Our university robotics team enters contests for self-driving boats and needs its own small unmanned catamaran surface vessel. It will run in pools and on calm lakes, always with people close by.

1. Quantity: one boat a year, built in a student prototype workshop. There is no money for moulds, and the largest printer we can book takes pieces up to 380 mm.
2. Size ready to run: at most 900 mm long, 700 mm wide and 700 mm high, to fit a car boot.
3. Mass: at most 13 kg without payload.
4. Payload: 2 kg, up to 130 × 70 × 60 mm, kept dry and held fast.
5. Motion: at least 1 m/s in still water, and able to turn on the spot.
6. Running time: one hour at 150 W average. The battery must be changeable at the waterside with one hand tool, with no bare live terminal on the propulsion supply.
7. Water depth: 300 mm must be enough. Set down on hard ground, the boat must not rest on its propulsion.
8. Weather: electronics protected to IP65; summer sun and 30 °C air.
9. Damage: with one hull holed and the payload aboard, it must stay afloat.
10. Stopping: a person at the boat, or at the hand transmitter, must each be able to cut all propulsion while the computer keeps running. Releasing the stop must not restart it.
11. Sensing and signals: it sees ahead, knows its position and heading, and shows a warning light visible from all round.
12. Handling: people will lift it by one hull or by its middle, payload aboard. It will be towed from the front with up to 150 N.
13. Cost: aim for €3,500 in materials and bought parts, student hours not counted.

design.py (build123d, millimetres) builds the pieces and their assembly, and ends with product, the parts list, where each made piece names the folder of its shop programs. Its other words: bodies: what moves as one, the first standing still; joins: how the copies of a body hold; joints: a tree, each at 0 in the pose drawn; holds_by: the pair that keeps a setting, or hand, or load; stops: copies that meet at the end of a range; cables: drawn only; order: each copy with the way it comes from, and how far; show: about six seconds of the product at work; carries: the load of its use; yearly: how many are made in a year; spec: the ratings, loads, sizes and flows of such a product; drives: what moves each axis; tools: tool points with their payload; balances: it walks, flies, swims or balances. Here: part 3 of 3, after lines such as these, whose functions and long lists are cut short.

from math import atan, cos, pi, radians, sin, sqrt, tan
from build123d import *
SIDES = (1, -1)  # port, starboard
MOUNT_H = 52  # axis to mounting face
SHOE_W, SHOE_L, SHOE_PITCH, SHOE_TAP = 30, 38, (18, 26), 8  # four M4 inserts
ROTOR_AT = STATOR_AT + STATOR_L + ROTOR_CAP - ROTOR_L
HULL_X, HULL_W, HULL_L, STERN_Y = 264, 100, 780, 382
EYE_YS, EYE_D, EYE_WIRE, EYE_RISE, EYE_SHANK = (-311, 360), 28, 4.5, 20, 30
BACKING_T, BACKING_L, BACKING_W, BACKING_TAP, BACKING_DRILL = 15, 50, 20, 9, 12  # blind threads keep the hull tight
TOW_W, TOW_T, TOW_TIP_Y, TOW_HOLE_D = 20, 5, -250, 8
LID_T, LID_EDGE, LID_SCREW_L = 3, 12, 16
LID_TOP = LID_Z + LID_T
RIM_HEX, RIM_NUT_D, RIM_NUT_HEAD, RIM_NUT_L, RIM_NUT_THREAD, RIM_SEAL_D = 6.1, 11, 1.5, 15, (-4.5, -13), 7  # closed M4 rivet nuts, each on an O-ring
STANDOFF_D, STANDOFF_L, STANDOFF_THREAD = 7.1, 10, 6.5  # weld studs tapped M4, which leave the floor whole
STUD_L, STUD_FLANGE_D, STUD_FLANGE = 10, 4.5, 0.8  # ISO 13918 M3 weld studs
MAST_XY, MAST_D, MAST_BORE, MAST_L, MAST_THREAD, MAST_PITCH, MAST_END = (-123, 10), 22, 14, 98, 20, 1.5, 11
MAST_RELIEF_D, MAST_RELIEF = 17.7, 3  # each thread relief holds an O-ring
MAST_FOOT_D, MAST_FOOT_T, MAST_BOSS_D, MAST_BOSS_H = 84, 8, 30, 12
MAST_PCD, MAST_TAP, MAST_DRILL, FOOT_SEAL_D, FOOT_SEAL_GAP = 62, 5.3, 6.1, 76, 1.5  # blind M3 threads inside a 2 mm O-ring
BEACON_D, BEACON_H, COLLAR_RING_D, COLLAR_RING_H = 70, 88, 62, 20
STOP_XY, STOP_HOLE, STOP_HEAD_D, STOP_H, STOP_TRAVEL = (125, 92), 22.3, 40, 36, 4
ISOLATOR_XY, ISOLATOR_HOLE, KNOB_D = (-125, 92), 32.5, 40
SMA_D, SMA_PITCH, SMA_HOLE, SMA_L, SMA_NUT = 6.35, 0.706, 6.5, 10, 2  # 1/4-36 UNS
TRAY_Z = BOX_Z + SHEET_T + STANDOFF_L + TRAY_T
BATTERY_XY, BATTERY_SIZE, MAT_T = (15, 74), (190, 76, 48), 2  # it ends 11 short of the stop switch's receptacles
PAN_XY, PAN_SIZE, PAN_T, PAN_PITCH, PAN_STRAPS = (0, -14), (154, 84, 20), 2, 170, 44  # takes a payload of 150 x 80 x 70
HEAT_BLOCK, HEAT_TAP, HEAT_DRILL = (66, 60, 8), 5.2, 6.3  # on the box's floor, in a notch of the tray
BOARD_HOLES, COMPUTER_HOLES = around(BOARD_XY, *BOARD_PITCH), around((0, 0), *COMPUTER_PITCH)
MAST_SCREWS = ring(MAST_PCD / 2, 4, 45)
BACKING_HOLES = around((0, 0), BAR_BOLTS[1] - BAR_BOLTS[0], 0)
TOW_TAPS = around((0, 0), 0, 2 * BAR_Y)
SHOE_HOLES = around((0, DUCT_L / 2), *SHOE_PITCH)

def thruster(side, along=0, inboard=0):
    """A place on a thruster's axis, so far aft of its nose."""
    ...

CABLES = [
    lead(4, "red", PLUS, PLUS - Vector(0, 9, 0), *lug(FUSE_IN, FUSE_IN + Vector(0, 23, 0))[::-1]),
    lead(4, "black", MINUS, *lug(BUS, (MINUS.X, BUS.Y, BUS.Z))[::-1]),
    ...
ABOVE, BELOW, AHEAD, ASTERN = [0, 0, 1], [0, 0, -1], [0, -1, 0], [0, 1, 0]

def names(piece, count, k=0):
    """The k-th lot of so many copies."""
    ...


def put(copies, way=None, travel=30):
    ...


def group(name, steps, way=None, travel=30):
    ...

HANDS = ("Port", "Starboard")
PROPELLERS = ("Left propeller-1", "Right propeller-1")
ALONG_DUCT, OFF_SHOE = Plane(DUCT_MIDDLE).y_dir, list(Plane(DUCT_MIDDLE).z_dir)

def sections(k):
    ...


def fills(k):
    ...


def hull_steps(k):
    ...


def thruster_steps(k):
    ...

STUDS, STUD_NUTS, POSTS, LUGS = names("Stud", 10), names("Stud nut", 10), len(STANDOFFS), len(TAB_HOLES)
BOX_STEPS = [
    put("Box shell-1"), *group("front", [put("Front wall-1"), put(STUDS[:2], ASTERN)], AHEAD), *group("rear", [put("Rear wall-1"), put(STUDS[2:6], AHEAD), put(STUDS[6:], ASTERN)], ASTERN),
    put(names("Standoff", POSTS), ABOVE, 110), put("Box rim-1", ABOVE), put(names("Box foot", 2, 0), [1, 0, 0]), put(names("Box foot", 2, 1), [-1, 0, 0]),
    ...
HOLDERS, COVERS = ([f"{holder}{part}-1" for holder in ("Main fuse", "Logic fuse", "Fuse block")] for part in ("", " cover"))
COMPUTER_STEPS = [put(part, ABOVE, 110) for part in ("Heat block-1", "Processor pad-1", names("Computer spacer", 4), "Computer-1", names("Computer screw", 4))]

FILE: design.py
TRAY_STEPS = [
    put("Tray-1"), put([*HOLDERS, "Contactor-1", "Payload pan-1", *names("Battery stop", 2)], ABOVE), put(names("Lug screw", LUGS), ABOVE), put(names("Lug nut", LUGS), BELOW),
    put(names("Board spacer", 4), ABOVE), put("Stop board-1", ABOVE), put(names("Board screw", 4), ABOVE), put(names("Board nut", 4), BELOW),
    put([*COVERS, *names("Stud boot", 2), *names("Receptacle", 2)], ABOVE),
    put(["Damping pad-1", "Battery mat-1", "Payload mat-1", *names("Module pad", 3)], ABOVE), put(["Autopilot-1", "Telemetry radio-1", "Receiver-1", "Regulator-1", "Battery-1"], ABOVE),
    {"put": names("Battery strap", 2) + names("Payload strap", 2), "in_place": "threaded"},
]
LID_STEPS = [
    put("Lid-1"), put("Mast grommet-1", ABOVE), *group("foot", [put("Mast foot-1"), put("Foot seal-1", BELOW)], ABOVE), put(names("Mast washer", 4), BELOW), put(names("Mast screw", 4), BELOW),
    *group("stop", [put(["Stop switch-1", "Stop button-1"]), put("Stop seal-1", BELOW, 50)], ABOVE, 50), put("Stop nut-1", BELOW, 45),
    *group("isolator", [put(["Isolator switch-1", "Isolator knob-1"]), put("Isolator seal-1", BELOW, 50)], ABOVE, 50), put("Isolator nut-1", BELOW, 45),
    put("Antenna seat-1", ABOVE), put("Satellite antenna-1", ABOVE),
    *[step for n in (1, 2) for step in group(f"socket {n}", [put(f"Antenna socket-{n}"), put(f"Antenna seal-{n}", ABOVE)], BELOW)],
    put(names("Antenna nut", 2), ABOVE), put(["Long antenna-1", "Short antenna-1"], ABOVE),
    *group("mast", [put("Mast-1"), put("Mast seal-1", BELOW), put("Mast seal-2", ABOVE)], ABOVE), put(["Beacon base-1", "Beacon lamp-1", "Beacon lens-1"], ABOVE),
    put(names("Stud boot", 2, 1) + names("Receptacle", 2, 1), BELOW),
]
ORDER = [
    *group("port hull", hull_steps(0)), put(names("Crossbar", 2), ABOVE), put(names("Crossbar screw", 4, 0), ABOVE),
    *group("starboard hull", hull_steps(1), BELOW), put(names("Crossbar screw", 4, 1), ABOVE),
    put(names("Strip cap", 2), ABOVE), put(names("Eye washer", 4), ABOVE),
    *[step for n in range(1, 5) for step in group(f"eye {n}", [put(f"Eye bolt-{n}"), put(f"Eye nut-{n}", BELOW)], ABOVE)],
    put("Tow bar-1", ABOVE), put(names("Tow washer", 2), BELOW), put(names("Tow screw", 2), BELOW), *thruster_steps(0), *thruster_steps(1),
    put(names("Box pad", 4), ABOVE), *group("box", BOX_STEPS, ABOVE), put(names("Foot washer", 4), ABOVE), put(names("Foot screw", 4), ABOVE),
    put(names("Terminal cover", 2), AHEAD),
    *group("tray", TRAY_STEPS, ABOVE, 110), put(names("Tray washer", POSTS), ABOVE, 100), put(names("Tray screw", POSTS), ABOVE, 110), *COMPUTER_STEPS,
    put("Lid gasket-1", ABOVE), put(names("Lid spacer", 6), ABOVE), *group("lid", LID_STEPS, ABOVE, 50), put(names("Lid screw", 6), ABOVE),
]


def hull_joins(k):
    top, shell = f"{HANDS[k]} deck-1", sections(k)
    glued = [*zip(shell, shell[1:]), *zip(names("Bulkhead", 2, k), shell), *zip(fills(k), shell),
             *[(top, piece) for piece in (*shell, *names("Bulkhead", 2, k), f"Deck strip-{k + 1}", *names("Bar backing", 2, k), *names("Eye backing", 2, k))],
             *[(piece, shell[0]) for piece in (f"Transom nut-{k + 1}", *names("Cable clip", 2, k))]]  # filled epoxy, which bridges the laps' play
    return [[*pair, "glue"] for pair in glued] + [[insert, shell[0], "press"] for insert in names("Bracket insert", 4, k)]  # the knurled inserts are melted in


# Every screw in a metal thread, but for the lid's and those with lock nuts, goes in with removable thread-locker, which is listed as no join
# It is a resin coat that dries on the screw beforehand, so that no liquid reaches the ABS that the screws clamp.
JOINS = [
    *hull_joins(0), *hull_joins(1),
    *[[*pair, "glue"] for pair in zip(names("Strip cap", 2), names("Deck strip", 2))],  # bedded in sealant, which shuts the slots; a wire cuts it if a crossbar has to come off
    *[[piece, "Box shell-1", "weld"] for piece in ("Front wall-1", "Rear wall-1", "Box rim-1", *names("Box foot", 4))],  # TIG
    *[[wall, "Box rim-1", "weld"] for wall in ("Front wall-1", "Rear wall-1")],
    *[[nut, "Box rim-1", "crimp"] for nut in names("Rim nut", 6)],  # set with a rivet-nut tool, after welding
    ["Lid gasket-1", "Box rim-1", "glue"], *[[*pair, "glue"] for pair in zip(names("Lid spacer", 6), names("Rim nut", 6))],
    *[[post, "Box shell-1", "weld"] for post in names("Standoff", POSTS)],
    *[[stud, "Front wall-1" if stud in STUDS[:2] else "Rear wall-1", "weld"] for stud in STUDS],  # capacitor discharge, which leaves the other side unmarked
    *[[pad, "Tray-1", "glue"] for pad in ("Damping pad-1", "Battery mat-1", *names("Module pad", 3))], ["Payload mat-1", "Payload pan-1", "glue"],
    *[[*pair, "glue"] for pair in zip(("Damping pad-1", *names("Module pad", 3)), ("Autopilot-1", "Telemetry radio-1", "Receiver-1", "Regulator-1"))],  # double-sided tape, which peels off
    *[[band, piece, "tie"] for band in names("Battery strap", 2) for piece in ("Battery-1", "Tray-1")],  # drawn tight through a buckle and closed by hook and loop
    *[[band, piece, "tie"] for band in names("Payload strap", 2) for piece in ("Payload pan-1", "Tray-1")],
    *[[pad, "Rear wall-1", "glue"] for pad in names("Heat pad", 2)],  # self-adhesive, as is the lid's gasket
    *[[*pair, "glue"] for pair in zip(names("Terminal cover", 2), names("Motor controller", 2))],  # neutral-cure silicone, which a blade cuts if a motor has to come off
    ["Heat block-1", "Box shell-1", "glue"], ["Processor pad-1", "Heat block-1", "glue"],  # the block in heat-conducting epoxy, over its whole face
    *[[*pair, "snap"] for pair in zip(COVERS, HOLDERS)],
    *[[piece, on, "press"] for kind, units in (("Stud boot", ("Contactor-1", "Isolator switch-1")), ("Receptacle", ("Contactor-1", "Stop switch-1"))) for k, on in enumerate(units) for piece in names(kind, 2, k)],
    ["Antenna seat-1", "Lid-1", "glue"], ["Satellite antenna-1", "Antenna seat-1", "glue"],  # bedded in sealant over their whole faces
]

# ---- Pieces

HULL_BLACK, DECK_BROWN, BLACK, RED, BRIGHT = "#131417 paint", "#3d352d paint", "black plastic", "#d8232a plastic", "stainless steel"
SHEET_ALLOY, BAR_ALLOY, STAINLESS = "aluminium 5052-H32", "aluminium 6061-T6", "stainless steel 316"


def thread(male, d, pitch, z0, z1, x=0, y=0):
    return {"male": male, "d": d, "pitch": pitch, "from": [x, y, z0], "to": [x, y, z1]}


def made(name, material, finish, **more):
    return name, {"folder": name.lower().replace(" ", "_"), "material": material, "finish": finish, **more}


def bought(name, sold_as, finish, grams, **more):
    return name, {"bought": sold_as, "finish": finish, "grams": grams, **more}


def standard(name, size):
    """A4 stainless."""
    return name, {"bought": size, "material": STAINLESS, "finish": BRIGHT}


THRUSTER = "flooded ducted thruster 16.8 V 110 W, 25 N, brushless motor 220 rpm/V, 76 mm propeller of either hand, with its cable"
POUR_FOAM = "two-part polyurethane pouring resin, which rises to a rigid closed-cell fill of 35 kg/m3"
BEACON = "LED beacon 12-24 V 4 W, amber dome 70 mm, M20 pole mount, IP65"
STOP = "emergency stop switch 22 mm, 40 mm latching mushroom, 1 NC contact 24 V 3 A, IP65"
MAIN_HOLDER = "MIDI fuse 32 V 30 A in its holder, with snap-on cover"
LOGIC_HOLDER = "mini blade fuse 32 V 5 A in its holder, with snap-on cover"
FUSE_BLOCK = "fuse block 32 V with minus bus, two blade fuses 15 A, barriers between its studs and snap-on cover"
ISOLATOR = "battery isolator switch 48 V 100 A, M32 panel mount, detented knob, IP65"

PIECES = dict([
    *[made(name, "PA12", HULL_BLACK) for name in ("Stern section", "Middle section", "Bow section")],
    made("Bulkhead", "ABS", BLACK),
    made("Port deck", "ABS", DECK_BROWN), made("Starboard deck", "ABS", DECK_BROWN), made("Deck strip", "ABS", HULL_BLACK), made("Strip cap", "ABS", "#6e6152 paint"),
    made("Bar backing", BAR_ALLOY, "aluminium", threads=[thread(False, 5, 0.8, 0, -BACKING_TAP, *p) for p in BACKING_HOLES]),
    made("Eye backing", BAR_ALLOY, "aluminium", threads=[thread(False, 6, 1, 0, -BACKING_TAP)]), made("Cable clip", "PETG", BLACK),
    made("Crossbar", BAR_ALLOY, "aluminium"), made("Tow bar", "aluminium 7075-T6", "aluminium", threads=[thread(False, 4, 0.7, 0, -TOW_T, *p) for p in TOW_TAPS]), made("Box pad", "ABS", BLACK),
    *[made(name, "PA12", BLACK) for name in ("Thruster bracket", "Camera holder", "Lid rest")],
    *[made(name, SHEET_ALLOY, "aluminium") for name in ("Box shell", "Front wall", "Rear wall", "Box rim", "Box foot")],
    made("Camera window", "acrylic", "clear"), made("Controller clamp", "PETG", BLACK), made("Terminal cover", "PETG", BLACK), made("Tray", "ABS", "light grey plastic"),
    made("Heat block", BAR_ALLOY, "aluminium", threads=[thread(False, 2.5, 0.45, 0, -HEAT_TAP, *p) for p in COMPUTER_HOLES]), made("Battery stop", "PETG", BLACK),
    made("Payload pan", "PETG", BLACK), made("Payload mat", "rubber EPDM", "black rubber"),
    made("Battery mat", "rubber EPDM", "black rubber"), made("Damping pad", "foam", "dark grey plastic"), made("Module pad", "foam", "dark grey plastic"),
    made("Stop board", "FR4", "green plastic"), made("Lid gasket", "foam", "black rubber"), made("Lid", SHEET_ALLOY, "#f4f4f0 paint"),
    made("Mast foot", BAR_ALLOY, "#5a5248 paint", threads=[thread(False, MAST_THREAD, MAST_PITCH, 0, MAST_BOSS_H - MAST_RELIEF), *[thread(False, 3, 0.5, 0, MAST_TAP, *p) for p in MAST_SCREWS]]),
    made("Mast", BAR_ALLOY, "aluminium", threads=[thread(True, MAST_THREAD, MAST_PITCH, -MAST_END, -MAST_RELIEF), thread(True, MAST_THREAD, MAST_PITCH, MAST_L + MAST_RELIEF, MAST_L + MAST_END)]),
    made("Antenna seat", "PA12", "#c9c4b8 paint"),

    *[bought(f"{part} foam", POUR_FOAM, "#e3d3a0 plastic", grams, material="resin") for part, grams in (("Stern", 112), ("Middle", 90), ("Bow", 89))],
    bought("Duct", THRUSTER, BLACK, 85, threads=[{"male": False, "d": 4, "pitch": 0.7, "from": [x, MOUNT_H, z], "to": [x, MOUNT_H - SHOE_TAP, z]} for x, z in SHOE_HOLES]),
    bought("Motor carrier", THRUSTER, BLACK, 30), bought("Nose cone", THRUSTER, BLACK, 8), bought("Tail cone", THRUSTER, BLACK, 8),
    bought("Motor stator", THRUSTER, "#2f4f3a plastic", 105), bought("Motor rotor", THRUSTER, BRIGHT, 75),
    bought("Left propeller", THRUSTER, BLACK, 20), bought("Right propeller", THRUSTER, BLACK, 20),
    bought("Motor controller", "sensorless brushless motor controller 7-26 V 30 A, reversing, with current limit, current and speed report, and heat plate", "#22427a plastic", 50),
    bought("Battery", "lithium-polymer battery 4S 14.8 V 16 Ah 15 C with protection board and thermistor, XT90", "#2b3f66 plastic", 1300),
    bought("Battery strap", "hook-and-loop strap with buckle 20 x 350", BLACK, 6, material="fabric", flexible=True),
    bought("Payload strap", "hook-and-loop strap with buckle 20 x 600", BLACK, 10, material="fabric", flexible=True),
    bought("Logic fuse", LOGIC_HOLDER, BLACK, 15), bought("Logic fuse cover", LOGIC_HOLDER, "clear", 3, material="PC V0"),
    bought("Main fuse", MAIN_HOLDER, BLACK, 45), bought("Main fuse cover", MAIN_HOLDER, "clear", 6, material="PC V0"),
    bought("Fuse block", FUSE_BLOCK, BLACK, 90), bought("Fuse block cover", FUSE_BLOCK, "clear", 12, material="PC V0"),
    bought("Contactor", "contactor relay 12 V coil 85 ohm (to 17 V), 80 A contact", BLACK, 75),
    bought("Stud boot", "insulating rubber boot for an M5 stud terminal", "red rubber", 1.2, material="rubber EPDM"),
    bought("Receptacle", "fully insulated push-on receptacle 4.8 x 0.8", RED, 0.7),
    bought("Computer", "single-board vision computer 5 V 8 W, 85 x 56, processor on the underside", "green plastic", 55),
    bought("Autopilot", "autopilot 5 V 2 W with inertial sensors", BLACK, 40), bought("Telemetry radio", "telemetry radio module 868 MHz 5 V 0.5 W", "dark grey plastic", 16),
    bought("Receiver", "remote-control receiver 2.4 GHz 5 V 0.3 W", "dark grey plastic", 14), bought("Regulator", "step-down regulator module 7-26 V to 5 V 5 A", "#22427a plastic", 20),
    bought("Camera", "USB camera module 5 V 1 W, 32 x 32, M12 lens", BLACK, 14), bought("Satellite antenna", "satellite receiver puck with compass 5 V 0.2 W", BLACK, 20),
    bought("Beacon base", BEACON, "#5c2416 plastic", 45, threads=[thread(False, MAST_THREAD, MAST_PITCH, MAST_RELIEF, COLLAR_RING_H - 3)]),
    bought("Beacon lamp", BEACON, "#ffd24a plastic", 25), bought("Beacon lens", BEACON, "#ffc81e plastic", 45),
    bought("Stop switch", STOP, BLACK, 35, threads=[thread(True, 22, 1, 0, -16)]), bought("Stop button", STOP, RED, 15),
    bought("Stop nut", "panel nut M22 x 1", BLACK, 3, threads=[thread(False, 22, 1, 0, 4)]),
    bought("Isolator switch", ISOLATOR, BLACK, 75, threads=[thread(True, 32, 1.5, 0, -16)]), bought("Isolator knob", ISOLATOR, "#b3262b plastic", 15),
    bought("Isolator nut", "panel nut M32 x 1.5", BLACK, 4, threads=[thread(False, 32, 1.5, 0, 5)]),
    bought("Antenna socket", "SMA bulkhead socket, sealed", "brass", 4, threads=[thread(True, SMA_D, SMA_PITCH, 0, SMA_L)]),
    bought("Antenna nut", "SMA nut 1/4-36", BLACK, 0.3, material="brass", threads=[thread(False, SMA_D, SMA_PITCH, 0, SMA_NUT)]),
    bought("Long antenna", "whip antenna 868 MHz, SMA", BLACK, 22, threads=[thread(False, SMA_D, SMA_PITCH, 0, 6)]),
    bought("Short antenna", "whip antenna 2.4 GHz, SMA", BLACK, 8, threads=[thread(False, SMA_D, SMA_PITCH, 0, 6)]),
    *[bought(name, "membrane vent plug M12 x 1.5, IP68", BLACK, 3, threads=[thread(True, 12, 1.5, 0, -9)]) for name in ("Vent", "Transom vent")],
    bought("Eye bolt", "eye bolt M6 x 30, stainless", BRIGHT, 18, material=STAINLESS, threads=[thread(True, 6, 1, 0, -EYE_SHANK)]),
    bought("Eye washer", "wide washer 6.4 x 18 x 1.6, ISO 7093, stainless", BRIGHT, 2.8, material=STAINLESS),
    bought("Mast grommet", "flanged rubber cable grommet, 14 hole, 4 bore", "black rubber", 1, material="rubber EPDM"),
    bought("Stud", "aluminium weld stud M3 x 10, ISO 13918", "aluminium", 0.2, material=SHEET_ALLOY, threads=[thread(True, 3, 0.5, 2, STUD_L)]),
    bought("Standoff", "aluminium weld stud 7.1 x 10, tapped M4", "aluminium", 0.9, material=SHEET_ALLOY, threads=[thread(False, 4, 0.7, STANDOFF_L, STANDOFF_L - STANDOFF_THREAD)]),
    bought("Rim nut", "closed-end hexagon rivet nut M4, grooved for an O-ring", BRIGHT, 2.5, material=STAINLESS, set=True, threads=[thread(False, 4, 0.7, *RIM_NUT_THREAD)]),
    bought("Lid spacer", "stainless spacer 4.5 x 10 x 2.5", BRIGHT, 1.2, material=STAINLESS),
    bought("Lid screw", "flanged button head screw M4 x 16, ISO 7380-2", BRIGHT, 2, material=STAINLESS, threads=[thread(True, 4, 0.7, 0, -LID_SCREW_L)]),
    bought("Heat pad", "heat-conducting silicone gap pad 60 x 30 x 2, self-adhesive", "grey rubber", 8, material="silicone"),
    bought("Processor pad", "heat-conducting silicone gap pad 20 x 20 x 2, 6 W/mK, self-adhesive", "grey rubber", 2.5, material="silicone"),
    bought("Computer spacer", "nylon spacer 2.7 x 5 x 4", "white plastic", 0.1, material="PA6"),
    bought("Board spacer", "nylon spacer 2.7 x 5 x 6", "white plastic", 0.1, material="PA6"),
    ("Cable gland", {"bought": "GLAND M12", "finish": BLACK}),
    *[(f"{name} seal", {"bought": f"ORING {size}"}) for name, size in {
        "Gland": "12x1.5", "Transom": "12x1.5", "Rim": "7x1", "Window": "20x3", "Foot": "76x2", "Mast": "17.5x1.5", "Stop": "27x1.5", "Isolator": "34x1.5", "Antenna": "6.5x1"}.items()],
    ("Bracket insert", {"bought": "INSERT M5x10"}),
    *[standard(name, size) for size, pieces in {
        "ISO4032 M6": ["Eye nut"], "ISO10511 M2.5": ["Board nut"], "ISO10511 M3": ["Stud nut"], "ISO10511 M4": ["Lug nut"], "ISO4035 M12x1.5": ["Gland nut", "Transom nut"],
        "ISO7089 M3": ["Mast washer"], "ISO7089 M4": ["Tray washer", "Tow washer"], "ISO7089 M5": ["Bracket washer", "Foot washer"],
        "ISO10642 M5x20": ["Crossbar screw"], "ISO10642 M4x16": ["Shoe screw"], "ISO4762 M3x8": ["Mast screw"], "ISO4762 M5x16": ["Bracket screw", "Foot screw"],
        "ISO7380 M4x10": ["Tray screw"], "ISO7380 M4x14": ["Lug screw", "Tow screw"], "ISO7045 M2.5x16": ["Board screw"], "ISO7045 M2.5x10": ["Computer screw"],
        "TAPPING 2.2x6.5": ["Camera screw"]}.items() for name in pieces],
])

PROPELLER_JOINTS = [f"{hand.lower()} propeller" for hand in HANDS]


def run(port, starboard, seconds):
    return {"move": dict(zip(PROPELLER_JOINTS, (360 * port, 360 * starboard))), "seconds": seconds, "steady": True}

product = {
    "name": "Twin-hull unmanned surface vessel",
    "yearly": 1,
    "pieces": PIECES,
    "bodies": {
        "boat": ["Box shell-1"],
        **{joint: [f"Motor rotor-{k + 1}", PROPELLERS[k]] for k, joint in enumerate(PROPELLER_JOINTS)},
        "stop button": ["Stop button-1"],
        "isolator knob": ["Isolator knob-1"],
    },
    "joins": JOINS,
    "joints": [
        *[{"name": joint, "type": "hinge", "on": "boat", "moves": joint, "at": list(thruster(s, ROTOR_AT).position), "axis": list(s * ALONG_DUCT)} for s, joint in zip(SIDES, PROPELLER_JOINTS)],
        {"name": "stop", "type": "slide", "on": "boat", "moves": "stop button", "at": [*STOP_XY, LID_TOP], "axis": BELOW, "range": [0, STOP_TRAVEL], "holds_by": ["Stop button-1", "Stop switch-1"]},
        {"name": "isolator", "type": "hinge", "on": "boat", "moves": "isolator knob", "at": [*ISOLATOR_XY, LID_TOP], "axis": ABOVE, "range": [0, 90], "holds_by": ["Isolator knob-1", "Isolator switch-1"]},
    ],
    "stops": [*[{"joint": "stop", "at": end, "between": ["Stop button-1", "Stop switch-1"]} for end in (0, STOP_TRAVEL)],
              *[{"joint": "isolator", "at": end, "between": ["Isolator knob-1", "Isolator switch-1"]} for end in (0, 90)]],
    # Direct drive: 0.043 N m/A gives 0.28 N m at 6.5 A and 0.4 at the controller's limit. A full battery turns the propeller at 3,000 rpm, 0.28 N m and 25 N a side.
    # The tilted axes drive the boat with 97% of that, on a line that passes 153 from its centre of gravity. The ducts lie 100 deep at rest, and 70 or more at 40 N astern.
    # The hulls right 12 N m bow up and 15 bow down. All 50 N trim the boat 2 degrees running free, 9 on a line to a stern eye, and 16 against a wall without friction.
    # The autopilot ramps the two thrusts over 2 s and holds their sum to 40 N; with the payload, the decks then stay 10 or more above the water in all these cases and in reversing.
    "drives": [{"joint": joint, "by": [f"Motor stator-{k + 1}", f"Motor rotor-{k + 1}"], "rated": 0.28, "peak": 0.4, "speed": 18000, "brake": False} for k, joint in enumerate(PROPELLER_JOINTS)],
    "tools": [{"on": "Payload mat-1", "at": [*PAN_XY, TRAY_Z + PAN_T + MAT_T], "payload_kg": 2}],
    "carries": [{"on": ["Payload mat-1"], "newtons": 20}],
    "balances": True,  # it swims, upright by buoyancy alone: 23 litres of hull, 17 of them filled with foam; 87 of draft, and 101 with the payload
    "cables": CABLES,
    "order": ORDER,
    "show": [{"light": True, "seconds": 0.5}, run(4, 4, 2), run(7, 1, 1.5), run(5, -1, 1), {"move": {"stop": STOP_TRAVEL}, "seconds": 0.4}, {"move": {"isolator": 90}, "seconds": 0.6}],
    "spec": {"grams": 10500, "size": [2 * HULL_X + HULL_W, HULL_L, None], "ip": 65, "volts": 14.8, "watts": 150, "run_hours": 1},
}
